**Background**

We supply toys to a large retail chain. The chain reopens our price every year and expects it to fall. It wants a beginner's quadcopter that fits in a child's palm, sold with a remote that also stores and carries the aircraft. This is a cheap product, bought as a gift and flown indoors. Beginners hit walls and drop things, and most returns in this class are for broken propellers or short flights.

**Goals**

- Hover for 4.5 minutes on one charge.
- Height hold, steering that ignores which way the nose points, and one-touch take-off and flip.
- A level aircraft that drifts against a flat wall must not touch it with its propellers.
- Survive a fall of 1.5 m onto a wooden floor.
- A parent can change a propeller by hand.
- The aircraft stows inside the remote, covered, without tools.
- Radio range of 15 m indoors.
- The body colour can change without new tooling.

**Constraints**

- Volume: 200,000 sets a year.
- Aircraft ready to fly: at most 80 mm square, 30 mm high and 18 g.
- Aircraft supply 3.7 V nominal, with drives rated at 9 W in all.
- It charges from our stock USB lead, which ends its charge at 4.2 V and has a two-pin plug at 1.25 mm pitch. The lead isn't part of this work.
- Remote: at most 150 × 100 × 50 mm, controls included. It runs on household cells that any shop sells.
- Electric toy safety to IEC 62115. The remote's cells are reached only with a tool, and the fastener must not come loose from its cover.
- Bought parts must be common types with more than one source, so that we can answer the yearly price talks.
- The choice of processes and suppliers is open.

---

**What the aircraft has to carry**

1. **Loads.** By volume and catalogue the parts come to 15.6 g. Wires, chips and solder bring that to about 16 g, against the limit of 18 g. Each rotor then holds 16 / 4 = 4 g (39 mN) in a hover. A 1.5 m fall brings 0.016 × 9.81 × 1.5 = 0.24 J. Crashes size the body, since the flight loads are tiny.

2. **Rotor size: 32 mm propellers on a 36 mm square.** Neighbouring discs clear each other by 4 mm. The 80 mm limit would allow 36 mm propellers on a 40 mm square. Ideal hover power falls with diameter, so that saves 1 − 32/36 = 11 %. But the stowed aircraft grows by 8 mm one way and 4 mm the other, and the remote with it. I keep the smaller rotors.

**Drives**

3. **Four coreless motors, 6 × 12 mm, direct drive.** The rating fits: 4 × 3.7 V × 0.6 A = 8.9 W. Gears would suit larger, slower propellers, which there is no room for, and would add gears, shafts and bearings at four corners.
   - Full thrust is estimated at 6 to 7.7 g a rotor, still to be tested.
   - At 6 g the ideal air power, T^1.5 / √(2ρA), is 0.33 W, or 0.07 mN·m at 47,000 rpm. The motor gives 0.2 mN·m. The rest covers blade drag.
   - The motor's own bearings carry the propeller. Thrust pushes the can up against a 0.9 mm ring in the canopy.

4. **Propellers in PP, pressed on.** PP bends in a crash where a stiff plastic would chip.
   - The bore is 0.75 ±0.03 mm on a 0.8 mm shaft, so it is 0.02 to 0.08 mm tight. The shaft bottoms in it, so a child can't push the hub onto the motor.
   - A blade of about 0.03 g at 9 mm radius pulls 0.00003 × 4,920² × 0.009 = 6.5 N. Over a root of just under 2 mm², that is about 3.5 MPa, which is low for PP.

5. **One 130 mAh lithium polymer cell.** It holds 0.48 Wh. A hover takes an estimated 5.4 W at 14 g, and so 5.4 × (16 / 14)^1.5 = 6.6 W at 16 g. Then 0.41 Wh lasts 3.7 minutes, which misses the 4.5 minutes asked. Four blocked motors draw 4 × 1.8 = 7.2 A, and the cell's burst rating is 60 × 0.13 = 7.8 A. A burst may last only seconds, so the board senses the current and cuts blocked motors within 0.2 s. A fresh cell at 4.2 V could drive 7.2 × 4.2 / 3.7 = 8.2 A, less its own sag, so the cut-off is to be tested on a full one. If more than 7.8 A flows there, the firmware must limit the motors' duty on a fresh cell.

**A body that survives beginners**

6. **Two ABS shells over an X-shaped board.** A bare board as the frame would be lighter, but it leaves the pouch cell and solder joints open to every crash. The canopy is 0.9 mm thick and the lower shell 1 mm. Only the canopy carries the body colour, so a new colour needs only new pellets.

7. **Pods that hold motor, shells and bumper together.** Ribs in the canopy's collar grip each can by 0.06 ±0.04 mm. A springy loop on the lower shell snaps 0.35 mm over a tooth on each pod, and four 1.2 × 6 screws close the middle.

8. **Four bumpers below the propellers.** Full rings would shield better but weigh more and fill the space between the rotors. Each bumper is a closed PP loop with a bar of 1.2 × 1.5 mm. Over the bumpers the aircraft measures 70.5 mm square, and over the discs 68 mm, so a flat wall meets the bumpers 1.2 mm earlier. A split post snaps into the pod and pulls out by hand.

**A remote that swallows the aircraft**

9. **A bay between the sticks.** A bay under the electronics would stack about 30 mm of sticks and board on 25 mm of aircraft plus walls, near 60 mm, and fail the 50 mm limit. Sunk between the sticks, the aircraft stands with its feet 13.8 mm above the remote's back, just over the board at 12 mm.

10. **Bumpers come off for stowing.** With them on, the aircraft needs more than 70 mm along the face. The lid's seat is 56 mm long there, and the remote would have to grow by more than 10 mm. Taken off, they stand on edge in the bay, two before the nose and two behind the tail, one of each pair upside down so that the posts clear each other. A pair is 1.5 + 4.2 + 1.5 = 7.2 mm thick. The tighter gap, at the tail, runs from 14.2 to 23.9 mm off the middle, which is 9.7 mm. The bumpers stand 15.5 mm high, and the blades pass more than 18 mm above the bay's floor and lamp. The lid is waisted. Its wings cover the blades and its waist leaves the thumbs free.

11. **A clear PC lid on moulded pins.** Its ceiling lies 0.8 mm above the hubs. The hinge lies 4.3 mm below the stowed blades, so the lid swings past them. A hook of 10 mm width holds it shut, and bending it free takes about 5.5 N.

12. **Controls.** Two bought stick modules tilt 25° each way. A dome on each cap keeps the hole in the face closed. On the diagonal the knob meets the hole's rim at about 26°, so both axes can't reach full travel at once. Eight loose button caps sit on tactile switches.

13. **Two AAA cells in series, 3 V.** Processor and radio run down to 1.9 V, so no converter is needed. The springs press with (9 − 5.5) × 1.1 = 3.9 N. The door has a tongue at one end and a captive screw at the other.

**Boards and wires**

14. The flight board carries the processor, motion sensor, radio, motor switches and a barometer for height hold. One maker's barometer would leave us without a second source, so the board takes a BMP280 or a DPS310. Both measure 2 × 2.5 × 1 mm and share one set of pads. The firmware reads at start which one is fitted, and height hold is to be tested with each. Foam shields the barometer from the rotors' wash. Motor leads climb a duct in each pod to pads under the board. No wire crosses a moving joint. Both aerials are quarter-wave wires under plastic.

**Making, at 200,000 sets a year**

- Injection moulding: shells, door, caps and buttons in ABS, propellers and bumpers in PP, lid in PC. It asks for draft and even walls. Undercuts are reached by core and cavity from above and below, so no mould needs slides.
- Boards: FR4, etched and reflowed. The flight board is 0.8 mm thick, the remote's 1.6 mm.
- Battery contacts: stamped from 0.3 mm steel strip and nickel plated. Their springs are coiled from 0.4 mm wire.
- Foam pads: die-cut.
- Bought: motors, pouch cell, stick modules, tactile and slide switches, charge socket, barometer, lamp, screws, AAA cells.

**Assembly**

1. Stick the barometer foam into the upturned canopy and press in the motors.
2. Lay in the board with the cell taped under it, and solder the motor leads.
3. Snap on the lower shell and drive four screws.
4. Snap in the bumpers and press on the propellers.
5. Press the contacts into the remote's rear shell. Fit the board with four screws, then the buttons and stick caps. The caps' domes are wider than the holes in the face, so they must go in first.
6. Hook the lid into the front shell, close the shells and drive four screws from the back. Posts on the rear shell lock the hinge pins in.
7. Fit the AAA cells and the door.

Service: propellers and bumpers change by hand. The aircraft's cell sits behind four screws and is soldered.

**Check against the brief**

| Target | Verdict |
|---|---|
| Aircraft 80 mm square, 30 mm high | Met: 70.5 and 25.2 mm |
| 18 g | 16 g estimated; to be weighed |
| 3.7 V, 9 W | Met: 8.9 W by rating |
| 4.5 min hover | Missed: 3.7 by calculation at 16 g. It needs a larger cell |
| Flat wall, level aircraft | 1.2 mm by geometry, about 1 mm after the posts' play; whether the bar flexes more in a bump is to be tested |
| 1.5 m fall | To be tested |
| Flight functions, 15 m range | To be tested |
| Propeller changed by hand | Push fit; pull-off to be tested |
| Stows covered, no tools | Met by geometry, with the bumpers off and stood in the bay, and the blades turned into the lid's wings |
| Remote 150 × 100 × 50 mm | Met: 132 × 87 × 42 mm |
| Household cells in the remote | Met: two AAA |
| Charge lead | Two-pin socket at 1.25 mm pitch provided; the plug's fit in it is to be tested |
| Bought parts with more than one source | Missed for the charge socket, specified as one maker's type. It needs a second maker's part that takes the lead's plug |
| Colour change | Met |
| IEC 62115 | Captive door screw provided; to be tested |
| Price | Not costed |

**Weak spots, accepted or still open**

- Flight time hangs on mass. Hover power grows with weight^1.5, so one extra gram costs about a third of a minute. The canopy is already as thin as our moulder fills and the lower shell only 0.1 mm thicker, and the aircraft may still come out over my estimate. It needs a larger cell, of about 180 mAh. That adds 50 × 3.2 / 130 = 1.2 g, and at 17.2 g a hover takes 7.4 W, or 0.55 of the cell's 0.67 Wh in 4.5 minutes. Only 0.8 g is then left to the limit. The final size has to be worked out from the weighed parts, the measured hover power and the added mass of cell and shell. At the same length and width the cell grows 7 × 50 / 130 = 2.7 mm thicker. That deepens the belly and so raises the remote's lid, since the board leaves the bay no room to sink.
- The blades are 0.7 mm thick for the same reason. Thinner ones would lift better.
- The bumpers lie more than 6 mm below the blades. An aircraft tilted more than about 10° toward a wall can touch it with a blade first.
- The bumper bars bend under an estimated 2 to 3 N. How far a drifting bump bends them has to be tested before release. If that uses up the 1 mm in front of the blades, the bars must become thicker or reach further out.
- The bumpers travel loose in the bay, and the child must stand them there and turn the blades into the lid's wings before it closes.

I haven't yet worked the larger cell or a second maker's charge socket into the model that follows. Both hold up its release, as does the bending of the bumper bars: the cell, the socket, which opens through the canopy, and the bars can all change the moulds.

design.py (build123d, millimetres) builds the pieces and their assembly, and ends with product, the parts list, where each made piece names the folder of its shop programs. Its other words: bodies: what moves as one, the first standing still; joins: how the copies of a body hold; joints: a tree, each at 0 in the pose drawn; after: joints that move first; holds_by: the pair that keeps a setting, or hand, or load; stops: copies that meet at the end of a range; cables: drawn only; order: each copy with the way it comes from, and how far; show: about six seconds of the product at work; beside: lies by the product; limbs: a latch, tab or flap that bends as part of its piece; yearly: how many are made in a year; spec: the ratings, loads, sizes and flows of such a product; turn: leaves its place by turning; drives: what moves each axis; balances: it walks, flies, swims or balances; tolerances: datums, sizes and fits that matter, by piece. Part 1 of 2:

FILE: design.py
import math
from functools import cache

from build123d import *


DRAFT = 1
CRUSH, RIB_D = 0.2, 0.7  # push fits grip by ribs, flats or barbs that give this much on the diameter: twice a moulding's tolerance
PLAY = 0.15  # on each side, where a moulding slips over another part

# ---------------------------------------------------------------- aircraft: layout
PITCH = 36  # motor to motor
ARM = PITCH / math.sqrt(2)  # middle to motor
ARM_ANGLES = (315, 225, 135, 45)  # front left, front right, rear right, rear left; the nose is -y
BLADE_ANGLES = (53, 120, 44, 127)
SEAM = 10  # canopy meets lower shell
WALL = 0.9  # the thinnest that ABS fills

# ---------------------------------------------------------------- aircraft: shells
WAIST = 11.6  # middle to each hollow side
SCOOP_R = 18.8  # the hollow sides in plan
SCOOP_AT = WAIST + SCOOP_R
CROWN, DOME_R, CREASE_R = 20.3, 50, 1.8
FLANK_R, FLANK_LEAN, FLANK_SWEEP = 26, 3, 30  # the canopy's sides curl inward
BELLY = ((0, 0.6), (7, 0.6), (11, 0.9), (13.3, 1.8), (16, 4.3), (19, 7.2), (21.5, 8), (23.5, 8.1))  # radius, height
BELLY_LEAN, BELLY_EDGE_R = 5, 1.3
BELLY_WALL = 1
ARM_END = ARM - 2  # the arms end inside the pods
POD_R, POD_TAPER = 4.7, 0.08
SHOULDER, COLLAR_R, COLLAR_TOP, COLLAR_HOLE, COLLAR_EDGE_R = 14.2, 3.9, 17, 4.6, 0.7
POD_ROOM_R, CUP_ROOM_R = 3.5, 3.65
VENT_W, VENT_TOP, VENT_FLAT = 2.3, 15.6, 3.75
LUG_W, LUG_IN, LUG_OUT, LUG_TOP, LUG_CORNER, LUG_ROOT = 4.7, 4.9, 5.9, 12, 0.5, 6.6  # the loop that shuts each pod
LOOP_GAP, LOOP_BAR, LOOP_BACK = 2.7, 1, 4.2  # the cup is flat behind the loop's legs
PAD_OUT, TOOTH_W, TOOTH_CATCH, TOOTH_TOP = LUG_IN - 0.1, LOOP_GAP - 2 * PLAY, 0.35, LUG_TOP - LOOP_BAR - PLAY
EAVES, BROW_OUT, BROW_CORNER = LUG_TOP + PLAY, 6.3, 0.7
SOCKET_W, SOCKET_OUT, SOCKET_FLOOR, SOCKET_WELL = 2.7, 5.3, 12.3, 4  # takes the guard's post
LAMP_SLOT_W, LAMP_SLOT_FLOOR = 2.2, SEAM - 1.1
CUP_BAND, CUP_WAIST_R, CUP_STEP, CUP_R, CUP_BOTTOM, CUP_HOLE = 8.3, 4.5, 5, 4, 2.4, 4.6
FOOT_W, FOOT_T, RIB_W, NOTCH_W, NOTCH_TOP = 2.4, 1.4, 2.3, 1.6, 4.4
DUCT_W, DUCT_OUT, DUCT_FLOOR, DOORWAY_W = 1.4, 4.4, 5.4, 3.9  # ways for the motor leads and the board's arm
SCREW_AT, BOSS_D, TOWER_D, HEAD_ROOM, SCREW_SEAT = 15, 2.8, 4.3, 2.6, SEAM - 1
AIR_SCREW, AIR_PILOT, AIR_CLEAR = (1.2, 6), 1, 1.5
TAIL_GAPS = ((90, 3.8, 2.4), (180, 4.9, 4.6))  # switch and charge socket: direction, width, height

# ---------------------------------------------------------------- aircraft: drives and guards
MOTOR_D, MOTOR_L, MOTOR_NOSE, SHAFT_D, SHAFT_OUT = 6, 12, 2.2, 0.8, 5  # coreless 6 x 12
MOTOR_GRIP, SHAFT_GRIP = 0.06, 0.05  # interference on can and shaft
COLLAR_LIMIT, HUB_LIMIT = 0.04, 0.03  # plus and minus on the bores that grip them
MOTOR_FACE = COLLAR_TOP - WALL
MOTOR_END = MOTOR_FACE - MOTOR_L
HUB_D, HUB_FOOT, HUB_TOP, BLADE_Z, GATE_D, DIMPLE_D = 3.2, 17.1, 25.2, 23, 0.8, 1.5
BLADE = ((1, 2.3, 0.9), (2.5, 2.9, 0.8), (4.5, 3.8, 0.7), (7, 4.7, 0.7), (9.5, 5.1, 0.7), (12, 4.9, 0.7), (13.8, 4.2, 0.7), (15, 3.1, 0.7), (15.7, 1.8, 0.6),
         (16, 0.6, 0.3))  # radius, chord, thickness; 0.7 is the thinnest that PP fills
BLADE_PITCH, ROOT_ANGLE, CAMBER, TRAILING_EDGE = 11, 29, 0.055, 0.25  # mm a turn, steepest angle, share of the chord, land
GUARD_REACH, GUARD_CORNER, GUARD_ROOT = 18.6, (17, 9.4), (4.1, 1.9)
GUARD_BAR, GUARD_H, GUARD_TOP, GUARD_CORNER_R, GUARD_EDGE_R = 1.2, 1.5, 16.7, 2.8, 0.35
POST_END, POST_PLAY, POST_SLIT, POST_FORK, POST_BARB = 11.05, 0.05, 1, 15.6, 0.33  # a split post that snaps in
POST_WIDEST = SOCKET_FLOOR - POST_BARB - POST_PLAY

# ---------------------------------------------------------------- aircraft: electrics
BOARD_T, BOARD_GAP = 0.8, 0.25
BOARD_TOP = SEAM + BOARD_T
RING_D, RING_HOLE, EAR_W, EAR_OUT = 7.8, MOTOR_D + 2 * PLAY, 2.2, 4.2  # a ring round each motor, with its lamp under an ear
CELL = (17, 16.5, 7)  # the pouch: wide, long, thick
CELL_Y, CELL_END, TAPE = -1.3, (13, 3, 4.5), (12, 12, 0.5)
MOTOR_PAD, CELL_PAD, AERIAL_PAD = (19.2, 0.7), (9.4, 4.6), (9.3, 3.1)
MOTOR_WIRE, CELL_WIRE, AERIAL_WIRE = 0.45, 0.9, 0.5
AIR_SWITCH, AIR_SWITCH_Y, AIR_LEVER, AIR_SWITCH_RUN = (6.7, 2.7, 1.4), 8.7, (1.3, 2, 0.9), 1.5  # MSK-12C02
AIR_SWITCH_PEGS, AIR_PEG_HOLE = 3, 0.9
CHARGE_SOCKET, CHARGE_X, CHARGE_PITCH, CHARGE_TABS = (4.2, 4.25, 3.4), -8.7, 1.25, 7.65  # PicoBlade 53261-0271
BAROMETER, BAROMETER_AT = (2.5, 2, 1), (3.2, 4.6)
BAROMETER_FOAM, FOAM_AT = (6, 6, 8), (2.7, 4.1, BOARD_TOP + 0.4)  # as cut; the canopy presses it over the sensor

# ---------------------------------------------------------------- remote: shells
REMOTE_AT = Location((60, -118, 0), (0, 0, 27))
JOINT, FACE = 14, 30  # heights of the shells' joint and of the face
SIDE, SKIN, INNER = 2.2, 1.8, 1.5  # walls
LIP_H, LIP_PLAY = 1.2, 0.2
BEVEL_FROM, BACK_ROUND, BACK_INSET = 21, 5, 3
# right halves of outlines, from the top down: x, y, and how far each corner is rounded back
CASE = ((35, 29.5, 2.5), (42, 32.3, 4.5), (56.5, 31, 8), (68, 19.5, 7), (62.6, 9.5, 4), (62.7, -33, 3), (64, -39, 3), (63.5, -53, 8), (37.5, -55, 2), (33.5, -52, 2))
FACE_EDGE = ((37, 28.4, 2.5), (43, 28.4, 3), (52, 25.6, 5), (64.5, 19.5, 4), (60.4, 10, 4), (60.5, -33, 1.5), (61.3, -37, 2), (61.5, -42, 2.5), (37.5, -47, 1), (34, -43.5, 1))
PANEL, PANEL_DEEP = ((58.5, 9, 3.5), (58.5, -30, 3.5)), 0.4
BAND_FOOT, BAND_TOP, BAND_H = ((37, -28, 1), (37, -40, 6)), ((32, -28.5, 1), (32, -33.5, 3)), 1.8  # raised band under the lid
LID = ((38.3, 25.2, 1.5), (38.3, 16.3, 6), (18.2, 10.6, 10), (18.2, -12, 11), (38.7, -16, 7), (38.7, -30.3, 7))
LID_PLAY, LID_WALL, LID_KNEE, LID_TOP, LID_DRAFT, LID_ROUND = 0.3, 1.2, 37.8, 41, 2, 2.2
LEDGE, SEAT_DRAFT, BAY_FLOOR, POCKET_FLOOR = 28.9, 10, 16, 13.8
BAY_W, BAY_Y, BAY_INSET = 51.4, (-26, 23.9), 1.7
WELL, WELL_CORNER, POCKET_D = 25, 4, 9.1
LAMP_Y, LAMP_D, PIP_Y, PIP_D = 17.7, 3, -21, 4
HINGE_Y, HINGE_D, PIN_D, PIN_END, PIN_WAY, PIN_PLAY = 27.2, 3.4, 2.8, 41.3, 3.2, 0.15
HINGE_Z = POCKET_FLOOR + BLADE_Z - 4.3  # close under the stowed blades, so that the lid's wings swing past them
POST_Y = HINGE_Y - PIN_D / 2 - PIN_PLAY - PIN_WAY / 2  # where the pins drop in
RAIL_Y, RAIL_TOP, LID_HEEL = (25.7, 28.4), HINGE_Z - HINGE_D / 2 - PIN_PLAY, 23.5  # the hinge bar lies on a rail
KNUCKLE_X, KNUCKLE_TOP, KNUCKLE_RISES = 38.7, HINGE_Z + 2.9, FACE - 6  # the shoulders swell over the pins
KNUCKLE, KNUCKLE_FOOT = ((4.6, 29.9, 2), (5, 25.5, 1.5), (4.4, 21, 2)), ((13, 30.2, 4), (21, 25.5, 3), (4, 14.5, 4))  # x from KNUCKLE_X
LID_OPENS, CATCH_BENDS = 180, 5
CATCH_W, CATCH_SLIT, CATCH_ROOT, CATCH_BARB, CATCH_FLANK = 10, 1, 37.6, 1, 50
CATCH_SLOT = ((6.6, -27.7, 0.4), (5.6, -30.6, 0.3))
CATCH_NOTCH = ((7.4, -25.7, 0.4), (6.4, -28.1, 0.4))
CASE_SCREWS, BOARD_SCREWS = ((32.5, 19.8), (53, -39)), ((56, 8), (34, -21.5))  # and their mirror images
SCREW, PILOT, CLEAR, HEAD, BOSS, TOWER, TOWER_TOP = (2.2, 8), 1.75, 2.5, 4.7, 4.8, 7.4, 17
SPIGOT, DOWELS, DOWEL_D = 2.4, ((12, 17.5),), 2.5  # ribbed push fits that locate the front shell and the board

# ---------------------------------------------------------------- remote: controls
STICK_X, STICK_HOLE, BEZEL_D, BEZEL_H, STICK_TILT = 40.7, 20.2, 23, 0.6, 25
PIVOT, STICK_DOME_R, STICK_WALL, STICK_SKIRT = 20, 13.6, 1.2, 72
KNOB_D, KNOB_TOP, KNOB_TEETH = 8.5, 42, 12
MODULE, MODULE_H, POT, POT_T, LEVER_D, LEVER_FLATS, LEVER_TOP = 16, 11, 9, 3, 4, 3, 37  # two-axis stick module
MODULE_LEGS, POT_PITCH = (6.3, 5), 2.5
LARGE_BUTTONS, SMALL_BUTTONS = ((50.5, 18.2),), ((54, -15), (54, -24), (44.6, -24))
LARGE_D, SMALL_D, BUTTON_TOP, BUTTON_PLAY = 8.8, 6.2, 32, 0.3
FLANGE, FLANGE_T, FLANGE_PLAY, FLANGE_TOP, STEM_D, STEM_GRIP = 1, 1, 0.35, FACE - SKIN - 0.7, 5.8, 2.2  # the face never holds a switch down
TACT, TACT_BODY, TACT_H, PLUNGER_D, TACT_SPAN, TACT_LEGS, TACT_TRAVEL = 6, 3.5, 9.5, 3.5, 9, 4.5, 0.25  # 6 x 6 tactile switch

# ---------------------------------------------------------------- remote: electrics
DECK, DECK_T = 12, 1.6  # the board's top and thickness
DECK_EDGE = ((26.5, 21.5), (26.5, 14.3), (44.5, 14.3), (44.5, 24), (56, 24), (59.7, 18), (59.7, -29.7), (29, -29.7), (29, -22.5))
SLIDE, SLIDE_Y, SLIDE_LEVER, SLIDE_RUN, SLIDE_PITCH, SLIDE_PEGS = (8.6, 4.4, 4.5), -15.3, (2, 1.5, 5), 2, 2, 4.1
SLIDE_DISH, SLIDE_DISH_DEEP = (18, 11), 4  # takes a fingertip
BUZZER_AT, BUZZER_PITCH, SOUND_SLOTS = (53.5, -2), 4, (1.4, 14, 2.8)
AAA_D, AAA_L = 10.3, 44.3  # IEC R03
BOX_Y, BOX_L, BOX_W, BOX_ROOF, BOX_WALL, CELL_Z = -36.1, 50.4, 21.8, 12.5, 1.4, 7
CELL_YS = (BOX_Y + BOX_W / 4, BOX_Y - BOX_W / 4)
DOOR_X, DOOR_W, DOOR_T, DOOR_PLAY, DOOR_SCREW_X, DOOR_SCREW_SEAT, DOOR_TONGUE = (-32, 34.5), 23.6, 1.5, 0.2, 30.5, 2, (1.6, 10, 1.2)
DOOR_SCREW, DOOR_NECK, DOOR_LIP = (2.2, 10), (1.5, 3.5), 1.8  # captive, as IEC 62115 asks: the thread can't drop back through the door's lip
SADDLE_PITCH, SADDLE_T, SADDLE_H = 24, 1.1, 1.8
STRIP, CONTACT_W, CONTACT_Z, TAG, TAG_HOLE = 0.3, 9, (1.7, BOX_ROOF), (3, 16.6), 1.5
CONTACT_SLOT, CONTACT_RIB, CONTACT_LIP, BARB, BARB_Z = STRIP + PLAY, 0.9, 1.1, 0.4, (5, 8.5)
SPRING_D, SPRING_WIRE, SPRING_COILS, SPRING_FREE = 4, 0.4, 5, 9  # within the 4.3 flat of an IEC R03 minus pole; 1.1 N/mm: 3 N on the shortest cell
SPRING_FITTED = BOX_L - 2 * STRIP - AAA_L
SUPPLY_PADS, REMOTE_AERIAL_PAD, SUPPLY_WIRE, PIN_HOLE = ((-31.5, -27.3), (-35, -27.3)), (23.8, 6), 1, 1

ABOVE, BELOW = (Align.CENTER, Align.CENTER, Align.MIN), (Align.CENTER, Align.CENTER, Align.MAX)


# ================================================================ shapes that recur
def lean(height, degrees=DRAFT):
    return height * math.tan(math.radians(degrees))


def both_sides(places):
    return [(side * x, y) for side in (-1, 1) for x, y in places]


def turned(*profile):
    """A body of revolution about z through (radius, height)."""
    with BuildPart() as body:
        with BuildSketch(Plane.XZ):
            Polygon(*profile, align=None)
        revolve(axis=Axis.Z)
    return body.part


def peg(d, z0, z1, draft=DRAFT):
    """A cone that is d across at z0 and narrows toward z1; a negative draft widens it."""
    return turned((0, z0), (d / 2, z0), (d / 2 - lean(abs(z1 - z0), draft), z1), (0, z1))


def crush_rib(mouth, end):
    """A round rib along z, pointed at the mouth where the other part comes in."""
    return turned((0, mouth), (0.05, mouth), (RIB_D / 2, mouth + math.copysign(0.6, end - mouth)), (RIB_D / 2, end), (0, end))


def block(x0, x1, wide, z0, z1, draft=0, y=0):
    """A block from x0 to x1, centred on y, that narrows from z0 to z1."""
    with BuildPart() as body:
        for z, less in ((z0, 0), (z1, 2 * lean(abs(z1 - z0), draft))):
            with BuildSketch(Plane.XY.offset(z)), Locations(((x0 + x1) / 2, y)):
                Rectangle(abs(x1 - x0) - less, wide - less)
        loft(ruled=True)
    return body.part


def slab(wide, *side_view):
    """A plate across y with this outline in x and z."""
    with BuildPart() as body:
        with BuildSketch(Plane.XZ):
            Polygon(*side_view, align=None)
        extrude(amount=wide / 2, both=True)
    return body.part


def outline(half, inset=0):
    """A symmetric outline with rounded corners, from its right half."""
    rows = [*half, *[(-x, y, back) for x, y, back in half[::-1]]]
    points, backs, corners = [], [], []
    for before, (x, y, back), after in zip(rows[-1:] + rows[:-1], rows, rows[1:] + rows[:1]):
        come, go = (Vector(x, y) - Vector(*before[:2])).normalized(), (Vector(*after[:2]) - Vector(x, y)).normalized()
        points.append(Vector(x, y) + Vector(come.Y + go.Y, -come.X - go.X) * (inset / (1 + come.dot(go))))
        backs.append(max(back + inset * come.cross(go).Z / (1 + come.dot(go)), 0.3))
    for k, point in enumerate(points):
        ends = []
        for other in (k - 1, (k + 1) % len(points)):
            edge = points[other] - point
            ends.append(point + edge * (backs[k] / max(edge.length, 1.05 * (backs[k] + backs[other]))))
        corners.append((ends[0], point, ends[1]))
    with BuildSketch() as sketch:
        with BuildLine():
            for this, following in zip(corners, corners[1:] + corners[:1]):
                Bezier(*this)
                Line(this[2], following[0])
        make_face()
    return sketch.sketch


def lofted(*levels):
    """A body through (height, outline, inset): straight between two levels, curved through three."""
    with BuildPart() as body:
        for z, half, inset in levels:
            with BuildSketch(Plane.XY.offset(z)):
                add(outline(half, inset))
        loft(ruled=len(levels) == 2)
    return body.part


# ================================================================ aircraft: canopy
def at_pods():
    """The four motor axes, each with +x pointing away from the middle."""
    return PolarLocations(ARM, 4, 45)


def at_screws():
    return PolarLocations(SCREW_AT, 4, 45)


@cache
def canopy_body(inset):
    """The domed X between the pods, inset from the outside."""
    centre = (SCOOP_R + FLANK_R * math.cos(math.radians(FLANK_LEAN)), SEAM - FLANK_R * math.sin(math.radians(FLANK_LEAN)))
    with BuildPart() as scoop:
        with BuildSketch(Plane.XZ):
            with BuildLine():
                flank = CenterArc(centre, FLANK_R - inset, 180, -FLANK_SWEEP)
                Polyline(flank @ 1, (0, (flank @ 1).Y), (0, centre[1]), flank @ 0)
            make_face()
        revolve(axis=Axis.Z)
    with BuildPart() as body:
        with BuildSketch(Plane.XZ.rotated((0, 0, 45))):
            with BuildLine():
                dome = CenterArc((0, CROWN - DOME_R), DOME_R - inset, 90, -math.degrees(math.asin(ARM_END / (DOME_R - inset))))
                Polyline(dome @ 1, (ARM_END, SEAM), (0, SEAM), dome @ 0)
            make_face()
        revolve(axis=Axis.Z)
        with PolarLocations(SCOOP_AT, 4):
            add(scoop.part, mode=Mode.SUBTRACT)
        fillet([edge for edge in body.edges() if edge.length > ARM and (edge @ 0.5).Z > SHOULDER], CREASE_R - inset)
    return body.part


def between_pods(body):
    """A body's room, ending at the pods' walls."""
    with BuildPart() as room:
        add(body)
        with at_pods():
            add(peg(2 * POD_R + 0.1, SEAM, CROWN, 2) + peg(2 * POD_R + 0.1, SEAM, 0, -1), mode=Mode.SUBTRACT)
    return room.part


def lug(reach, corner, *side_view):
    """A lug on a pod's outer side, with its corners taken off."""
    with BuildPart() as body:
        add(slab(LUG_W, *side_view))
        side = (reach + LUG_W / 2 - corner) * math.sqrt(2)
        Box(side, side, 2 * CROWN, rotation=(0, 0, 45), mode=Mode.INTERSECT)
    return body.part


@cache
def pod():
    """One stepped motor collar, with the tooth for the lower shell's loop and the brow that rings the guard's socket."""
    tip = LUG_IN + TOOTH_CATCH
    with BuildPart() as collar:
        with BuildSketch(Plane.XZ) as side:
            Polygon((0, SEAM), (POD_R, SEAM), (POD_R - POD_TAPER, SHOULDER - 0.3), (COLLAR_R + 0.05, SHOULDER), (COLLAR_R - 0.05, COLLAR_TOP), (0, COLLAR_TOP), align=None)
            fillet(side.vertices().group_by(Axis.Y)[-1].sort_by(Axis.X)[-1], COLLAR_EDGE_R)
        revolve(axis=Axis.Z)
        with PolarLocations(0, 2, 90):  # flats at the vents
            add(block(VENT_FLAT, POD_R, 2 * VENT_W, SHOULDER, COLLAR_TOP + 0.2, -DRAFT), mode=Mode.SUBTRACT)
        add(lug(BROW_OUT, BROW_CORNER, (MOTOR_D / 2, SEAM), (PAD_OUT, SEAM), (PAD_OUT, EAVES), (BROW_OUT, EAVES), (BROW_OUT - 0.03, SHOULDER - 0.8), (SOCKET_OUT + 0.3, SHOULDER),
                (MOTOR_D / 2, SHOULDER)))
        add(slab(TOOTH_W, (POD_R - 0.2, SEAM), (PAD_OUT, SEAM), (tip, TOOTH_TOP - 0.25), (tip, TOOTH_TOP), (POD_R - 0.2, TOOTH_TOP)))
    return collar.part


@cache
def pod_room():
    """The inside of one collar: seats for the board's ring and the motor, room for the guard's barbs, and the vents."""
    ring, bore, roof = RING_D / 2 + 0.1, MOTOR_D / 2 + 0.04, BOARD_TOP + 0.05
    with BuildPart() as room:
        add(turned((0, SEAM - 1), (ring + 0.03, SEAM - 1), (ring, roof), (POD_ROOM_R, roof), (POD_ROOM_R - 0.05, SHOULDER - 1.5), (bore + 0.3, SHOULDER - 1),
                   (bore + 0.05, SHOULDER - 0.6), (bore, SHOULDER + 0.2), (bore, MOTOR_FACE), (COLLAR_HOLE / 2, MOTOR_FACE), (COLLAR_HOLE / 2 - 0.02, COLLAR_TOP + 0.2), (0, COLLAR_TOP + 0.2)))
        with PolarLocations((MOTOR_D - MOTOR_GRIP + RIB_D) / 2, 4, 45):  # ribs that grip the motor
            add(crush_rib(SHOULDER - 0.8, MOTOR_FACE), mode=Mode.SUBTRACT)
        add(block(2, SOCKET_WELL, SOCKET_W + 2 * POST_BARB + 0.2, SEAM - 1, SOCKET_FLOOR, 0.5))
        add(block(2, MOTOR_D / 2 + 0.1, SOCKET_W + 0.2, SEAM - 1, MOTOR_FACE, 0.5))  # the socket is open to the bore
        with PolarLocations(0, 2, 90):  # the vents open above the shoulder
            add(block(2, VENT_FLAT + 0.08, VENT_W + 0.1, SEAM, VENT_TOP, 0.6))
        add(block(2, EAR_OUT + 0.12, EAR_W + 2 * PLAY, SEAM - 1, roof, 0.5))
        add(block(-POD_R - 0.3, -2, DOORWAY_W, SEAM - 1, BOARD_TOP + 0.2, DRAFT))
    return room.part


@cache
def guard_socket():
    """It goes down beside the motor, and on through the brow as far as the tooth."""
    top = COLLAR_TOP + 0.1
    with BuildPart() as socket:
        add(block(MOTOR_D / 2 + 0.02, SOCKET_OUT, SOCKET_W, SOCKET_FLOOR, top, -0.5))
        add(block(PAD_OUT - 0.05, SOCKET_OUT, SOCKET_W, SOCKET_FLOOR, TOOTH_TOP, 0.5))
    return socket.part


@cache
def tail_gaps():
    with BuildPart() as gaps:
        for angle, wide, high in TAIL_GAPS:
            with PolarLocations(0, 1, angle):
                add(block(WAIST - 3, WAIST + 0.6, wide, SEAM - 0.5, SEAM + high, DRAFT))
    return gaps.part


def pilot_hole(d, mouth, end):
    """A cored hole for a self-tapping screw, with a lead-in."""
    return turned((0, mouth), (d / 2 + 0.2, mouth), (d / 2 + 0.02, mouth + math.copysign(0.3, end - mouth)), (d / 2 - lean(abs(end - mouth), 0.5), end), (0, end))


@cache
def make_canopy():
    with BuildPart() as bosses:
        with at_screws():
            add(peg(BOSS_D, BOARD_TOP, CROWN, -0.6))
        add(canopy_body(WALL / 2), mode=Mode.INTERSECT)
    with BuildPart() as canopy:
        add(canopy_body(0))
        add(between_pods(canopy_body(WALL)), mode=Mode.SUBTRACT)
        with at_pods():
            add(pod())
            add(pod_room(), mode=Mode.SUBTRACT)
            add(guard_socket(), mode=Mode.SUBTRACT)
        add(bosses.part)
        with at_screws():
            add(pilot_hole(AIR_PILOT, BOARD_TOP, COLLAR_TOP), mode=Mode.SUBTRACT)
        add(tail_gaps(), mode=Mode.SUBTRACT)
    return canopy.part


# ================================================================ aircraft: lower shell
@cache
def belly_body(inset):
    """The X-shaped bowl between the cups, inset from the outside."""
    slopes = [math.atan2(b[1] - a[1], b[0] - a[0]) for a, b in zip(BELLY[1:], BELLY[3:])]
    rows = [(r - inset * math.sin(slope), z + inset * math.cos(slope)) for (r, z), slope in zip(BELLY, [0, 0, *slopes, 0])]
    with BuildPart() as body:
        with BuildSketch(Plane.XZ.rotated((0, 0, 45))):
            with BuildLine():
                Spline(*rows[1:], tangents=((1, 0), (1, 0)))
                Polyline(rows[-1], (rows[-1][0], SEAM), (0, SEAM), rows[0], rows[1])
            make_face()
        revolve(axis=Axis.Z)
        with PolarLocations(SCOOP_AT, 4):
            add(peg(2 * (SCOOP_R + inset + lean(SEAM, BELLY_LEAN)), 0, SEAM + 1, BELLY_LEAN), mode=Mode.SUBTRACT)
        fillet([edge for edge in body.edges() if edge.length > ARM and not edge.is_closed and (edge @ 0.5).Z < SEAM - 1], BELLY_EDGE_R - inset)
    return body.part


def loop_gap():
    """Between the loop's legs, up to the bar that hooks over the tooth."""
    return block(PAD_OUT - 0.1, LUG_OUT + 0.5, LOOP_GAP + 0.1, CUP_STEP - 0.5, LUG_TOP - LOOP_BAR, 0.5)


@cache
def cup_notches():
    """They part the cup's lower end into a tongue over each foot."""
    with BuildPart() as notches, PolarLocations(0, 4, 45):
        add(block(CUP_HOLE / 2 - 0.5, CUP_R + 0.3, NOTCH_W + 0.4, CUP_BOTTOM - 0.5, NOTCH_TOP, 5))
    return notches.part


@cache
def cup():
    """One motor cup with its rim band, three feet, a rib, and the springy loop that snaps over the canopy's tooth."""
    with BuildPart() as foot:
        with BuildSketch(Plane.YZ.offset(CUP_R - FOOT_T - 1)) as toe:
            Polygon((-FOOT_W / 2 + 0.2, 0), (FOOT_W / 2 - 0.2, 0), (FOOT_W / 2 + 0.1, CUP_STEP + 0.5), (-FOOT_W / 2 - 0.1, CUP_STEP + 0.5), align=None)
            fillet(toe.vertices().group_by(Axis.Y)[0], 0.7)
        extrude(amount=FOOT_T + 2, dir=(1, 0, 0))
        add(turned((CUP_R - FOOT_T, 0), (CUP_R - 0.1, 0), (CUP_R + 0.2, CUP_STEP + 0.5), (CUP_R - FOOT_T - 0.2, CUP_STEP + 0.5)), mode=Mode.INTERSECT)
    with BuildPart() as loop:
        add(lug(LUG_OUT, LUG_CORNER, (CUP_ROOM_R - 1, CUP_STEP + 0.3), (CUP_WAIST_R - 0.2, CUP_STEP + 0.3), (LUG_OUT - 0.15, LUG_ROOT), (LUG_OUT, SEAM), (LUG_OUT - 0.03, LUG_TOP),
                (LUG_IN + 0.25, LUG_TOP), (LUG_IN, LUG_TOP - 0.4), (LUG_IN, SEAM), (LUG_IN - 0.05, LUG_ROOT), (LOOP_BACK + 0.05, LUG_ROOT), (LOOP_BACK, SEAM), (CUP_ROOM_R - 1, SEAM)))
        add(loop_gap(), mode=Mode.SUBTRACT)
    with BuildPart() as body:
        with BuildSketch(Plane.XZ) as side:
            Polygon((0, CUP_BOTTOM), (CUP_R - 0.1, CUP_BOTTOM), (CUP_R, CUP_STEP - 0.3), (CUP_WAIST_R - 0.1, CUP_STEP), (CUP_WAIST_R, CUP_BAND - 0.15), (POD_R - 0.03, CUP_BAND), (POD_R, SEAM),
                    (0, SEAM), align=None)
            fillet(side.vertices().group_by(Axis.Y)[2], 0.3)
        revolve(axis=Axis.Z)
        add(cup_notches(), mode=Mode.SUBTRACT)
        add(block(LOOP_BACK, LUG_OUT, LUG_W, LUG_ROOT, SEAM), mode=Mode.SUBTRACT)
        with PolarLocations(0, 3, -90, 270):
            add(foot.part)
        add(block(CUP_R - 0.5, PAD_OUT, RIB_W, LAMP_SLOT_FLOOR, CUP_STEP - 1, DRAFT))
        add(block(-DUCT_OUT - WALL + 0.1, -3, DUCT_W + 2 * WALL, SEAM - 1.2, DUCT_FLOOR - WALL, DRAFT))  # the lead duct bulges inward
        add(loop.part)
    return body.part


@cache
def cup_room():
    """The inside of one cup: the motor's ledge and seat, the way for its leads."""
    bore, ledge = MOTOR_D / 2 + PLAY - 0.03, MOTOR_END - 0.1
    with BuildPart() as room:
        add(turned((0, CUP_BOTTOM - 0.2), (CUP_HOLE / 2, CUP_BOTTOM - 0.2), (CUP_HOLE / 2 + 0.05, ledge), (bore, ledge), (bore + 0.03, CUP_STEP + 0.6), (CUP_ROOM_R - 0.1, CUP_STEP + 1.1),
                   (CUP_ROOM_R, SEAM + 0.2), (0, SEAM + 0.2)))
        add(block(-DUCT_OUT, -2, DUCT_W + 0.2, SEAM + 0.2, DUCT_FLOOR, DRAFT))
        add(block(-CUP_R - 0.1, -2, DUCT_W, DUCT_FLOOR + 0.1, CUP_BOTTOM - 0.2, DRAFT))
        add(block(-POD_R - 1, -2, DUCT_W + 1, SEAM + 0.2, BELLY[-1][1] + BELLY_WALL - 0.1))
        add(block(2, PAD_OUT + 0.05, LAMP_SLOT_W, SEAM + 0.2, LAMP_SLOT_FLOOR, DRAFT))
    return room.part


def screw_well(head, clear, start, seat, end):
    """The well for a screw's head, and the clearance hole beyond its seat."""
    return turned((0, start), (head / 2 + lean(seat - start), start), (head / 2, seat), (clear / 2, seat), (clear / 2, end), (0, end))


@cache
def make_lower_shell():
    with BuildPart() as towers:
        with at_screws():
            add(peg(TOWER_D, SEAM, 0, -DRAFT))
        add(belly_body(BELLY_WALL / 2), mode=Mode.INTERSECT)
    with BuildPart() as shell:
        add(belly_body(0))
        add(between_pods(belly_body(BELLY_WALL)), mode=Mode.SUBTRACT)
        with at_pods():
            add(cup())
            add(cup_room(), mode=Mode.SUBTRACT)
        add(towers.part)
        with at_screws():
            add(screw_well(HEAD_ROOM, AIR_CLEAR, 0, SCREW_SEAT, SEAM), mode=Mode.SUBTRACT)
    return shell.part


# ================================================================ aircraft: propellers and guards
def blade_point(radius, chord, along, off=0):
    """(y, z) on a clockwise blade: along is the share of the chord from the leading edge, off the height over the cambered mean line."""
    angle = min(math.degrees(math.atan(BLADE_PITCH / (2 * math.pi * radius))), ROOT_ANGLE)
    place = Vector((along - 0.5) * chord, 4 * CAMBER * chord * along * (1 - along) + off).rotate(Axis.Z, -angle)
    return place.X, BLADE_Z + place.Y


@cache
def clockwise_blade():
    """A cambered blade with a round nose and a bevelled trailing edge."""
    form = ((0.02, 0.5), (0.1, 0.9), (0.3, 1), (0.6, 1), (0.8, 0.8), (1, 0))  # share of the chord, share of the thickness
    with BuildPart() as blade:
        for radius, chord, thick in BLADE:
            rows = [(along, (share * (thick - TRAILING_EDGE) + TRAILING_EDGE * min(1, along / 0.1)) / 2) for along, share in form]
            with BuildSketch(Plane.YZ.offset(radius)):
                with BuildLine():
                    skin = Spline(*[blade_point(radius, chord, along, half) for along, half in rows[::-1]], blade_point(radius, chord, 0),
                                  *[blade_point(radius, chord, along, -half) for along, half in rows])
                    Line(skin @ 1, skin @ 0)
                make_face()
        loft()
    return blade.part


def propeller(tip_r):
    """The shaft bottoms in the bore, so the hub can't be pushed onto the motor."""
    with BuildPart() as prop:
        with BuildSketch(Plane.XZ.rotated((0, 0, 90))) as side:
            Polygon((0, HUB_FOOT), (HUB_D / 2 - 0.1, HUB_FOOT), (HUB_D / 2, BLADE_Z - 1.2), (HUB_D / 2, HUB_TOP), (0, HUB_TOP), align=None)
            fillet(side.vertices().group_by(Axis.Y)[-1].sort_by(Axis.X)[-1], tip_r)
        revolve(axis=Axis.Z)
        with BuildSketch(Plane.XY.offset(HUB_FOOT)):
            Circle((SHAFT_D - SHAFT_GRIP) / 2)
        extrude(amount=MOTOR_FACE + SHAFT_OUT - HUB_FOOT, mode=Mode.SUBTRACT)
        add(peg(SHAFT_D + 0.5, HUB_FOOT, HUB_FOOT + 0.5, 40), mode=Mode.SUBTRACT)
        with PolarLocations(0, 2):
            add(clockwise_blade())
    return prop.part


@cache
def make_propeller_a():
    """Turns clockwise from above."""
    return propeller(1.15)


@cache
def make_propeller_b():
    """Turns anticlockwise; a small ring sunk round the gate tells it from A."""
    with BuildPart() as prop:
        add(mirror(propeller(0.8), Plane.XZ, mode=Mode.PRIVATE))
        add(turned((GATE_D / 2, HUB_TOP), (GATE_D / 2 + 0.05, HUB_TOP - 0.25), (DIMPLE_D / 2 - 0.05, HUB_TOP - 0.25), (DIMPLE_D / 2, HUB_TOP)), mode=Mode.SUBTRACT)
    return prop.part


def guard_outline(inset):
    (root_x, root_y), (x, y) = GUARD_ROOT, GUARD_CORNER
    with BuildSketch() as shape:
        with BuildLine():
            Polyline((x, y), (root_x, root_y), (root_x, -root_y), (x, -y))
            ThreePointArc((x, -y), (GUARD_REACH, 0), (x, y))
        make_face()
        if inset:
            offset(amount=-inset, kind=Kind.INTERSECTION)
        fillet(shape.vertices().group_by(Axis.X)[-1], GUARD_CORNER_R - inset)
        fillet(shape.vertices().group_by(Axis.X)[0], 0.6)
    return shape.sketch


@cache
def make_guard():
    """About its motor's axis, reaching along +x."""
    inner, outer, leg, side = MOTOR_D / 2 + 2 * POST_PLAY, SOCKET_OUT - POST_PLAY, SOCKET_WELL - 2 * POST_PLAY, SOCKET_W / 2 - POST_PLAY
    barb = SOCKET_W / 2 + POST_BARB
    with BuildPart() as post:  # its step stands on the socket's floor; the barbs' sloping backs hold it there, and yield to a finger's pull
        with BuildSketch(Plane.YZ.offset(inner)):
            half = ((POST_SLIT / 2, POST_FORK - POST_SLIT / 2), (POST_SLIT / 2 + 0.1, POST_END), (side - 0.1, POST_END), (barb, POST_WIDEST - 0.1), (barb, POST_WIDEST),
                    (side, SOCKET_FLOOR), (side, GUARD_TOP))
            Polygon(*half, *[(-y, z) for y, z in half[::-1]], align=None)
            with Locations((0, half[0][1])):
                Circle(POST_SLIT / 2, mode=Mode.SUBTRACT)
        extrude(amount=outer - inner, dir=(1, 0, 0))
        add(slab(2 * barb + 1, (inner, GUARD_TOP), (inner, POST_END + 0.2), (inner + 0.1, POST_END), (leg - 0.1, POST_END), (leg, POST_END + 0.2), (leg, SOCKET_FLOOR),
                 (outer - 0.3, SOCKET_FLOOR), (outer, SOCKET_FLOOR + 0.3), (outer, GUARD_TOP)), mode=Mode.INTERSECT)
    with BuildPart() as guard:
        with BuildSketch(Plane.XY.offset(GUARD_TOP)):
            add(guard_outline(0))
            add(guard_outline(GUARD_BAR), mode=Mode.SUBTRACT)
        extrude(amount=-GUARD_H)
        fillet(guard.edges().group_by(Axis.Z)[0] + guard.edges().group_by(Axis.Z)[-1], GUARD_EDGE_R)
        add(post.part)
    return guard.part


# ================================================================ aircraft: inside
def make_motor_can():
    with BuildPart() as can:
        Cylinder(MOTOR_D / 2, MOTOR_L, align=BELOW)
        fillet(can.edges().group_by(Axis.Z)[-1], 0.4)
        Cylinder(MOTOR_NOSE / 2, 0.5, align=ABOVE)  # front bearing
        with Locations((0, 0, -MOTOR_L)):
            Cylinder(MOTOR_D / 2 - 0.5, 0.8, mode=Mode.SUBTRACT)  # the brush cap lies inside the rim
        with Locations((0, 0, 0.5)):
            Cylinder(SHAFT_D / 2 + 0.03, MOTOR_L - 1.5, align=BELOW, mode=Mode.SUBTRACT)
    return can.part


def make_motor_shaft():
    with BuildPart() as shaft:
        with Locations((0, 0, SHAFT_OUT)):
            Cylinder(SHAFT_D / 2, SHAFT_OUT + MOTOR_L - 3, align=BELOW)
        chamfer(shaft.edges().group_by(Axis.Z)[-1], 0.1)
    return shaft.part


@cache
def flight_board_outline():
    with BuildSketch() as shape:
        Circle(ARM)
        with PolarLocations(SCOOP_AT, 4):
            Circle(SCOOP_R + WALL + BOARD_GAP, mode=Mode.SUBTRACT)
        with at_pods():
            Circle(RING_D / 2)
            Rectangle(EAR_OUT, EAR_W, align=(Align.MIN, Align.CENTER))
        fillet([v for v in shape.vertices() if ARM - RING_D / 2 < math.hypot(v.X, v.Y) < ARM - 2], 0.5)
        with at_pods():
            Circle(RING_HOLE / 2, mode=Mode.SUBTRACT)
    return shape.sketch


def make_flight_board():
    with BuildPart() as board:
        extrude(flight_board_outline(), amount=BOARD_T, dir=(0, 0, 1))
        with at_screws():
            Hole(AIR_CLEAR / 2)
        with Locations((0, AIR_SWITCH_Y)), GridLocations(AIR_SWITCH_PEGS, 1, 2, 1):
            Hole(AIR_PEG_HOLE / 2)
    return board.part


def make_flight_cell():
    with BuildPart() as cell:
        Box(*CELL, align=BELOW)
        fillet(cell.edges().filter_by(Axis.Y), 1.5)
        fillet(cell.faces().sort_by(Axis.Y)[0].edges(), 0.8)
    return cell.part


def make_cell_guard():
    """The protection board under tape at the cell's end."""
    with BuildPart() as end:
        with Locations((0, (CELL[1] + CELL_END[1]) / 2, -0.5)):
            Box(*CELL_END, align=BELOW)
        fillet(end.faces().sort_by(Axis.Y)[-1].edges(), 0.8)
    return end.part


def foam_pad(long, wide, thick):
    with BuildPart() as pad:
        with BuildSketch():
            RectangleRounded(long, wide, 0.5)
        extrude(amount=thick)
    return pad.part


def make_cell_tape():
    return foam_pad(*TAPE)


def make_barometer_foam():
    return foam_pad(*BAROMETER_FOAM)


def make_barometer():
    with BuildPart() as chip:
        Box(*BAROMETER, align=ABOVE)
        with Locations((0.7, 0, BAROMETER[2])):
            Hole(0.15, 0.3)  # pressure port
    return chip.part


def make_flight_switch():
    long, deep, high = AIR_SWITCH
    with BuildPart() as body:
        Box(long, deep, high, align=ABOVE)
        with Locations((0, deep / 2, high / 2)):
            Box(AIR_LEVER[0] + AIR_SWITCH_RUN + 0.1, 2.1, AIR_LEVER[2] + 0.1, mode=Mode.SUBTRACT)
        with Locations(*[(k * AIR_SWITCH_RUN, -deep / 2) for k in (-1.5, -0.5, 1.5)]):
            Box(0.4, 1.8, 0.15, align=ABOVE)  # terminals
        with GridLocations(long, deep - 0.5, 2, 2):
            Box(1, 0.45, 0.15, align=ABOVE)  # solder tabs of the frame
        with GridLocations(AIR_SWITCH_PEGS, 1, 2, 1):
            Cylinder(AIR_PEG_HOLE / 2 - 0.075, 0.5, align=BELOW)  # locating pegs
    return body.part


def make_flight_switch_lever():
    with BuildPart() as lever:
        with Locations((-AIR_SWITCH_RUN / 2, (AIR_SWITCH[1] + AIR_LEVER[1] - 1) / 2, AIR_SWITCH[2] / 2)):
            Box(AIR_LEVER[0], AIR_LEVER[1] + 1, AIR_LEVER[2])
    return lever.part


def make_charge_socket():
    """Its mouth is toward -x."""
    deep, wide, high = CHARGE_SOCKET
    with BuildPart() as socket:
        Box(deep, wide, high, align=ABOVE)
        with Locations((-0.6, 0, high / 2)):
            Box(deep - 1, wide - 1, high - 1.2, mode=Mode.SUBTRACT)
            with GridLocations(1, CHARGE_PITCH, 1, 2), Locations((0.5, 0, 0)):
                Box(deep - 1.4, 0.3, 0.5)  # pins
        with Locations((-deep / 2, 0, high - 0.5)):
            Box(deep, 1.8, 1.4, mode=Mode.SUBTRACT)  # keyway
        with Locations((deep / 2, 0, 0)), GridLocations(1, CHARGE_PITCH, 1, 2):
            Box(2, 0.3, 0.2, align=ABOVE)  # solder tails
        Box(2.2, CHARGE_TABS, 0.25, align=ABOVE)  # solder tabs that take the plug's force
    return socket.part


def tapping_screw(d, length, neck=None):
    """Pan head with a cross recess; the head bears on z = 0. A neck is (diameter, length) of a bare shank under it."""
    head, high = 1.91 * d, 0.83 * d
    shank = ((d / 2, -neck[1]), (neck[0] / 2, -neck[1]), (neck[0] / 2, 0)) if neck else ((d / 2, 0),)
    with BuildPart() as screw:
        add(turned((0, -length), (0.1 * d, -length), (d / 2, 0.8 * d - length), *shank, (head / 2, 0), (head / 2, high / 2), (0.34 * head, high), (0, high)))
        with PolarLocations(0, 2, 0, 180):
            add(slab(0.2 * d, (-0.5 * d, high), (0, 0.1 * high), (0.5 * d, high)), mode=Mode.SUBTRACT)
    return screw.part


def make_body_screw():
    return tapping_screw(*AIR_SCREW)


def make_case_screw():
    return tapping_screw(*SCREW)


def make_door_screw():
    return tapping_screw(*DOOR_SCREW, DOOR_NECK)


# ================================================================ remote: front shell
def between(a, b, share):
    return tuple(tuple(p + (q - p) * share for p, q in zip(one, other)) for one, other in zip(a, b))


@cache
def front_body(depth):
    """The front half; depth 0 is its outside and 1 its inside."""
    side, knee, top = SIDE * depth, lean(BEVEL_FROM - JOINT), FACE - SKIN * depth
    with BuildPart() as body:
        add(lofted((JOINT, CASE, side), (BEVEL_FROM, CASE, side + knee)))
        add(lofted((BEVEL_FROM, CASE, side + knee), (BEVEL_FROM + 0.62 * (top - BEVEL_FROM), between(CASE, FACE_EDGE, 0.3), 0.9 * side + knee), (top, FACE_EDGE, 0.7 * side)))
        add(lofted((top - 0.1, BAND_FOOT, 0), (top + BAND_H, BAND_TOP, 0)))
    return body.part


def lip(inset):
    """What lies within the step where the shells overlap."""
    return lofted((JOINT, CASE, inset), (JOINT + LIP_H + SIDE / 2 - inset, CASE, inset + 0.04))


@cache
def bay(grown):
    """The lid's seat and the aircraft's bay, well and pockets, grown by a wall's thickness."""
    top = FACE + BAND_H + 1
    draft = -DRAFT if not grown else -0.6
    with BuildPart() as deep:
        waisted = ((LID[0][0], LID[0][1] + BAY_INSET, LID[0][2]), *LID[1:])
        add(lofted((BAY_FLOOR - grown, waisted, BAY_INSET + 0.3 - grown), (LEDGE, waisted, BAY_INSET - grown)))
        add(block(-BAY_W / 2 - grown, BAY_W / 2 + grown, BAY_Y[1] - BAY_Y[0] + 2 * grown, BAY_FLOOR - grown, LEDGE, draft, sum(BAY_Y) / 2), mode=Mode.INTERSECT)
    with BuildPart() as room:
        add(lofted((LEDGE - grown, LID, -LID_PLAY - grown), (top, LID, -LID_PLAY - grown - lean(top - LEDGE, SEAT_DRAFT))))
        add(deep.part)
        well, less = ((WELL / 2, WELL / 2, WELL_CORNER), (WELL / 2, -WELL / 2, WELL_CORNER)), min(grown, 1.3)
        add(lofted((POCKET_FLOOR - less, well, 0.3 - less), (BAY_FLOOR, well, -less)))
        with GridLocations(PITCH, PITCH, 2, 2):
            add(peg(POCKET_D + 2 * less, BAY_FLOOR, POCKET_FLOOR - less))
    return room.part


def hinge_way():
    """Each lid pin drops in at the near end of this slot and slides back under its roof."""
    room = PIN_D / 2 + PIN_PLAY
    with BuildPart() as way:
        add(block(LID[0][0] + LID_PLAY, PIN_END + 0.3, 2 * room + PIN_WAY, HINGE_Z + room, JOINT + 2 * LIP_H, -0.5, HINGE_Y - PIN_WAY / 2))
        fillet(way.edges().group_by(Axis.Z)[-1].sort_by(Axis.Y)[-1], room)
        with Locations((0, HINGE_Y - PIN_WAY / 2)):  # cores the shoulder out
            add(slab(2 * room + PIN_WAY - 1.5, (PIN_END, FACE - 4), (PIN_END, HINGE_Z - 1), (PIN_END + 6, FACE - SKIN - 0.5), (PIN_END + 6, FACE - 4)))
    return way.part


def hinge_mouth():
    return block(LID[0][0] + LID_PLAY + 0.05, PIN_END + 0.25, PIN_WAY - 0.1, HINGE_Z, KNUCKLE_TOP + 0.2, 0.5, POST_Y)


def pair(part):
    """A feature on the right, and its mirror image."""
    with BuildPart() as two:
        add(part)
        mirror(about=Plane.YZ)
    return two.part


@cache
def knuckle():
    """The right shoulder's gentle rise to the bearing of the lid's pin."""
    with BuildPart() as swelling:
        with Locations((KNUCKLE_X, 0)):
            add(lofted((KNUCKLE_RISES, KNUCKLE_FOOT, 0), (KNUCKLE_TOP - 1, KNUCKLE, 0)))
            add(lofted((KNUCKLE_TOP - 1, KNUCKLE, 0), (KNUCKLE_TOP - 0.35, KNUCKLE, 0.4), (KNUCKLE_TOP, KNUCKLE, 1)))
        add(block(KNUCKLE_X - 0.1, 2 * KNUCKLE_X, 4 * HINGE_Y, KNUCKLE_RISES, KNUCKLE_TOP + 1, 0.6), mode=Mode.INTERSECT)
    return swelling.part


@cache
def front_openings():
    """All that passes through the front from inside."""
    bezel_top = FACE + BEZEL_H
    with BuildPart() as holes:
        with Locations(*both_sides([(STICK_X, 0)])):
            add(turned((0, FACE - SKIN - 1), (STICK_HOLE / 2 + 2.5, FACE - SKIN - 1), (STICK_HOLE / 2 + 0.02, bezel_top - 0.5), (STICK_HOLE / 2, bezel_top + 0.2), (0, bezel_top + 0.2)))
        for d, places in ((LARGE_D, LARGE_BUTTONS), (SMALL_D, SMALL_BUTTONS)):
            with Locations(*both_sides(places)):
                add(peg(d + 2 * BUTTON_PLAY, FACE + 0.2, FACE - SKIN - 0.5, -DRAFT))
        with Locations(*both_sides(SMALL_BUTTONS[-1:])):  # the lid's seat is eased round these flanges
            add(peg(SMALL_D + 2 * (FLANGE + FLANGE_PLAY), FACE - SKIN, FLANGE_TOP - FLANGE_T, -20))
        with Locations((0, LAMP_Y)):
            add(peg(LAMP_D + 0.4, BAY_FLOOR + 0.2, BAY_FLOOR - INNER - 0.5, -DRAFT))
        add(lofted((LEDGE - INNER - 1, CATCH_SLOT, 0), (LEDGE + 0.1, CATCH_SLOT, 0.04)))
        add(pair(hinge_way()))
        add(pair(hinge_mouth()))
    return holes.part

@cache
def make_front_shell():
    with BuildPart() as inside:
        add(bay(INNER))
        with Locations(*both_sides(CASE_SCREWS)):
            add(turned((0, TOWER_TOP), (BOSS / 2 - 0.3, TOWER_TOP), (BOSS / 2, TOWER_TOP + 0.3), (BOSS / 2, TOWER_TOP + SPIGOT + 0.2), (BOSS / 2 + 0.12, FACE), (0, FACE)))
        add(front_body(0.5) + block(-BAY_W / 2, BAY_W / 2, BAY_W, DECK, JOINT), mode=Mode.INTERSECT)
    with BuildPart() as panel:
        add(lofted((FACE - PANEL_DEEP, PANEL, 0.2), (FACE + 0.1, PANEL, 0)))
        add(block(-BAND_FOOT[0][0], BAND_FOOT[0][0], 8, FACE - 1, FACE + 1, 0, PANEL[1][1]), mode=Mode.SUBTRACT)
    with BuildPart() as shell:
        add(front_body(0))
        add(pair(knuckle()))
        add(block(-KNUCKLE_X - 1, KNUCKLE_X + 1, RAIL_Y[1] - RAIL_Y[0], FACE - 0.1, RAIL_TOP, 10, sum(RAIL_Y) / 2))
        add(front_body(1), mode=Mode.SUBTRACT)
        add(lip(SIDE / 2 - LIP_PLAY / 2), mode=Mode.SUBTRACT)
        add(panel.part, mode=Mode.SUBTRACT)
        with Locations(*both_sides([(STICK_X, 0)])):
            add(peg(BEZEL_D + 0.6, FACE - PANEL_DEEP - 0.1, FACE + BEZEL_H, 30))
        add(inside.part)
        add(bay(0), mode=Mode.SUBTRACT)
        add(lofted((LEDGE - 0.5, CATCH_NOTCH, 0.02), (LEDGE + 0.1, CATCH_NOTCH, 0)), mode=Mode.SUBTRACT)
        with Locations((0, PIP_Y)):
            add(peg(PIP_D, BAY_FLOOR - 0.1, BAY_FLOOR + 0.4, 45))
        add(front_openings(), mode=Mode.SUBTRACT)
        for place, roof in zip(CASE_SCREWS, (LEDGE - INNER, FACE - SKIN)):
            with Locations(*both_sides([place])):
                add(pilot_hole(PILOT, TOWER_TOP, roof + 0.2), mode=Mode.SUBTRACT)
    return shell.part


# ================================================================ remote: rear shell and door
@cache
def rear_body(depth):
    """The rear half; depth 0 is its outside and 1 its inside."""
    side, knee, back = SIDE * depth, lean(JOINT - BACK_ROUND), SKIN * depth
    with BuildPart() as body:
        add(lofted((BACK_ROUND, CASE, side + knee), (JOINT, CASE, side)))
        add(lofted((back, CASE, BACK_INSET + 0.4 * side), (BACK_ROUND - 0.66 * (BACK_ROUND - back), CASE, 0.33 * BACK_INSET + 0.8 * side), (BACK_ROUND, CASE, side + knee)))
    return body.part


def contact_places():
    """The end walls of the battery box: the two terminals at -x and the bridge at +x."""
    return [*[Location((-BOX_L / 2, y, 0)) for y in CELL_YS], Location((BOX_L / 2, BOX_Y, 0), (0, 0, 180))]


@cache
def rear_recesses():
    """All that is sunk into the back from outside."""
    with BuildPart() as sunk:
        add(block(-BOX_L / 2 - 0.12, BOX_L / 2 + 0.12, BOX_W + 0.24, 0, BOX_ROOF, 0.55, BOX_Y))  # two AAA cells
        for end, ys in ((-1, (-BOX_W / 2, 0, BOX_W / 2)), (1, (-BOX_W / 2, BOX_W / 2))):
            wall, rib = end * BOX_L / 2, BOX_W / 2 - CONTACT_W + CRUSH
            for y in ys:  # the contacts' barbs bite into ribs, which also keep a reversed cell off the plate; lips hold them to the wall
                add(block(wall + end, wall - end * CONTACT_RIB, rib, BOX_ROOF, CONTACT_Z[0] + 2, 0, BOX_Y + y), mode=Mode.SUBTRACT)
                add(block(wall - end * CONTACT_SLOT, wall - end * (CONTACT_SLOT + CONTACT_LIP), rib + 2, BOX_ROOF, CONTACT_Z[0] + 2 if y * end > 0 else BOX_ROOF - 1.3, 0.5, BOX_Y + y), mode=Mode.SUBTRACT)
        add(block(-AAA_L / 3, AAA_L / 3, 3.4, BOX_ROOF, BOX_ROOF - 2, 30, BOX_Y), mode=Mode.SUBTRACT)  # ridge between the cells
        add(block(DOOR_X[0] - DOOR_PLAY, DOOR_X[1] + DOOR_PLAY, DOOR_W + 2 * DOOR_PLAY, DOOR_T, -0.5, -DRAFT, BOX_Y))
        for y in CELL_YS:
            add(block(-BOX_L / 2, 1 - BOX_L / 2, TAG[0] + 0.2, BOX_ROOF - 0.1, BOX_ROOF + BOX_WALL + 0.2, 0, y))
        with Locations((DOOR_SCREW_X, BOX_Y)):
            add(pilot_hole(PILOT, DOOR_T + SKIN, DOOR_SCREW_SEAT + DOOR_SCREW[1] + 1))
            add(peg(HEAD + 2.6, DOOR_T - 0.1, DOOR_T + SKIN, 5))
        with Locations(*both_sides(CASE_SCREWS)):
            add(screw_well(HEAD, CLEAR, -0.5, TOWER_TOP - INNER, TOWER_TOP + 0.2))
        add(block(-SLIDE_DISH[0] / 2, SLIDE_DISH[0] / 2, SLIDE_DISH[1], -0.5, SLIDE_DISH_DEEP, 15, SLIDE_Y))
        add(block(-SLIDE_RUN - 0.5, SLIDE_RUN + 0.5, SLIDE_LEVER[1] + 1, SLIDE_DISH_DEEP - 0.1, SLIDE_DISH_DEEP + INNER + 0.2, DRAFT, SLIDE_Y))
        with Locations(BUZZER_AT), GridLocations(1, SOUND_SLOTS[2], 1, 3):  # they run out over the edge, so a palm or table doesn't shut them
            add(block(-4, SOUND_SLOTS[1] - 4, SOUND_SLOTS[0], BACK_ROUND + 0.5, -0.5, -DRAFT))
    return sunk.part


def tongue_window():
    """The door's tongue passes through here and lies on the inside of the back."""
    edge, far = DOOR_X[0] - DOOR_PLAY, DOOR_X[0] + 4.2
    with BuildPart() as window, Locations((0, BOX_Y)):
        add(slab(DOOR_TONGUE[1] + 0.6, (edge, DOOR_T - 0.1), (far, DOOR_T - 0.1), (far, 2 * SKIN + 1), (edge - 2.2, 2 * SKIN + 1), (edge - 2.2, SKIN), (edge, SKIN)))
    return window.part


def spigot_socket():
    """Takes a screw boss of the front shell between four ribs."""
    bore, mouth = BOSS / 2 + 0.1, TOWER_TOP + SPIGOT
    with BuildPart() as socket:
        add(turned((0, TOWER_TOP), (bore, TOWER_TOP), (bore + 0.02, mouth - 0.3), (bore + 0.3, mouth), (0, mouth)))
        with PolarLocations((BOSS - CRUSH + RIB_D) / 2, 4, 45):
            add(crush_rib(mouth - 0.35, TOWER_TOP - 0.5), mode=Mode.SUBTRACT)
    return socket.part


def dowel():
    """A post under the board, with a ribbed pin through it."""
    pin, under = DOWEL_D / 2 - 0.1, DECK - DECK_T
    with BuildPart() as post:
        add(turned((0, 1), (pin + 0.8, 1), (pin + 0.65, under), (pin, under), (pin - lean(DECK_T), DECK), (pin - 0.3, DECK + 0.3), (0, DECK + 0.3)))
        with PolarLocations((DOWEL_D + CRUSH - RIB_D) / 2, 4, 45):
            add(crush_rib(DECK - 0.05, under - 0.5))
    return post.part


@cache
def make_rear_shell():
    with BuildPart() as inside:
        add(block(-BOX_L / 2 - BOX_WALL, BOX_L / 2 + BOX_WALL, BOX_W + 2 * BOX_WALL, BOX_ROOF + BOX_WALL, 1, -0.6, BOX_Y))
        add(block(DOOR_X[0] - INNER, DOOR_X[1] + INNER, DOOR_W + 2, DOOR_T + INNER, 1, -DRAFT, BOX_Y))
        with Locations((DOOR_SCREW_X, BOX_Y)):
            add(peg(BOSS, DOOR_SCREW_SEAT + DOOR_SCREW[1] + 2.2, 1, -DRAFT))
            add(peg(HEAD + 5, DOOR_T + SKIN + INNER, 1, -5))
        add(block(-SLIDE_DISH[0] / 2, SLIDE_DISH[0] / 2, SLIDE_DISH[1], SLIDE_DISH_DEEP + INNER, 1, -15, SLIDE_Y))
        with Locations(*both_sides(CASE_SCREWS)):
            add(peg(TOWER, TOWER_TOP + SPIGOT, 1, -DRAFT))
            add(spigot_socket(), mode=Mode.SUBTRACT)
        with Locations(*both_sides(DOWELS)):
            add(dowel())
        with Locations(*both_sides(BOARD_SCREWS)):
            add(peg(BOSS, DECK - DECK_T, 1, -DRAFT))
        add(pair(block(LID[0][0] + 0.65, PIN_END - 0.05, PIN_WAY - 0.6, KNUCKLE_TOP - 0.3, 1, -0.5, POST_Y)))  # posts that shut the lid's pins in
        add(pair(block(PIN_END - 1.8, PIN_END - 0.7, 5.6, JOINT - 2, SKIN - 0.1, -0.5, POST_Y + 2.8)))
    with BuildPart() as shell:
        add(rear_body(0))
        add(lip(SIDE / 2 + LIP_PLAY / 2))
        add(rear_body(1), mode=Mode.SUBTRACT)
        add(lofted((JOINT, CASE, SIDE), (JOINT + 2 * LIP_H, CASE, SIDE - 0.05)), mode=Mode.SUBTRACT)
        add(inside.part)
        add(rear_recesses(), mode=Mode.SUBTRACT)
        add(tongue_window(), mode=Mode.SUBTRACT)
        with Locations(*both_sides(BOARD_SCREWS)):
            add(pilot_hole(PILOT, DECK - DECK_T, SKIN + 0.5), mode=Mode.SUBTRACT)
    return shell.part
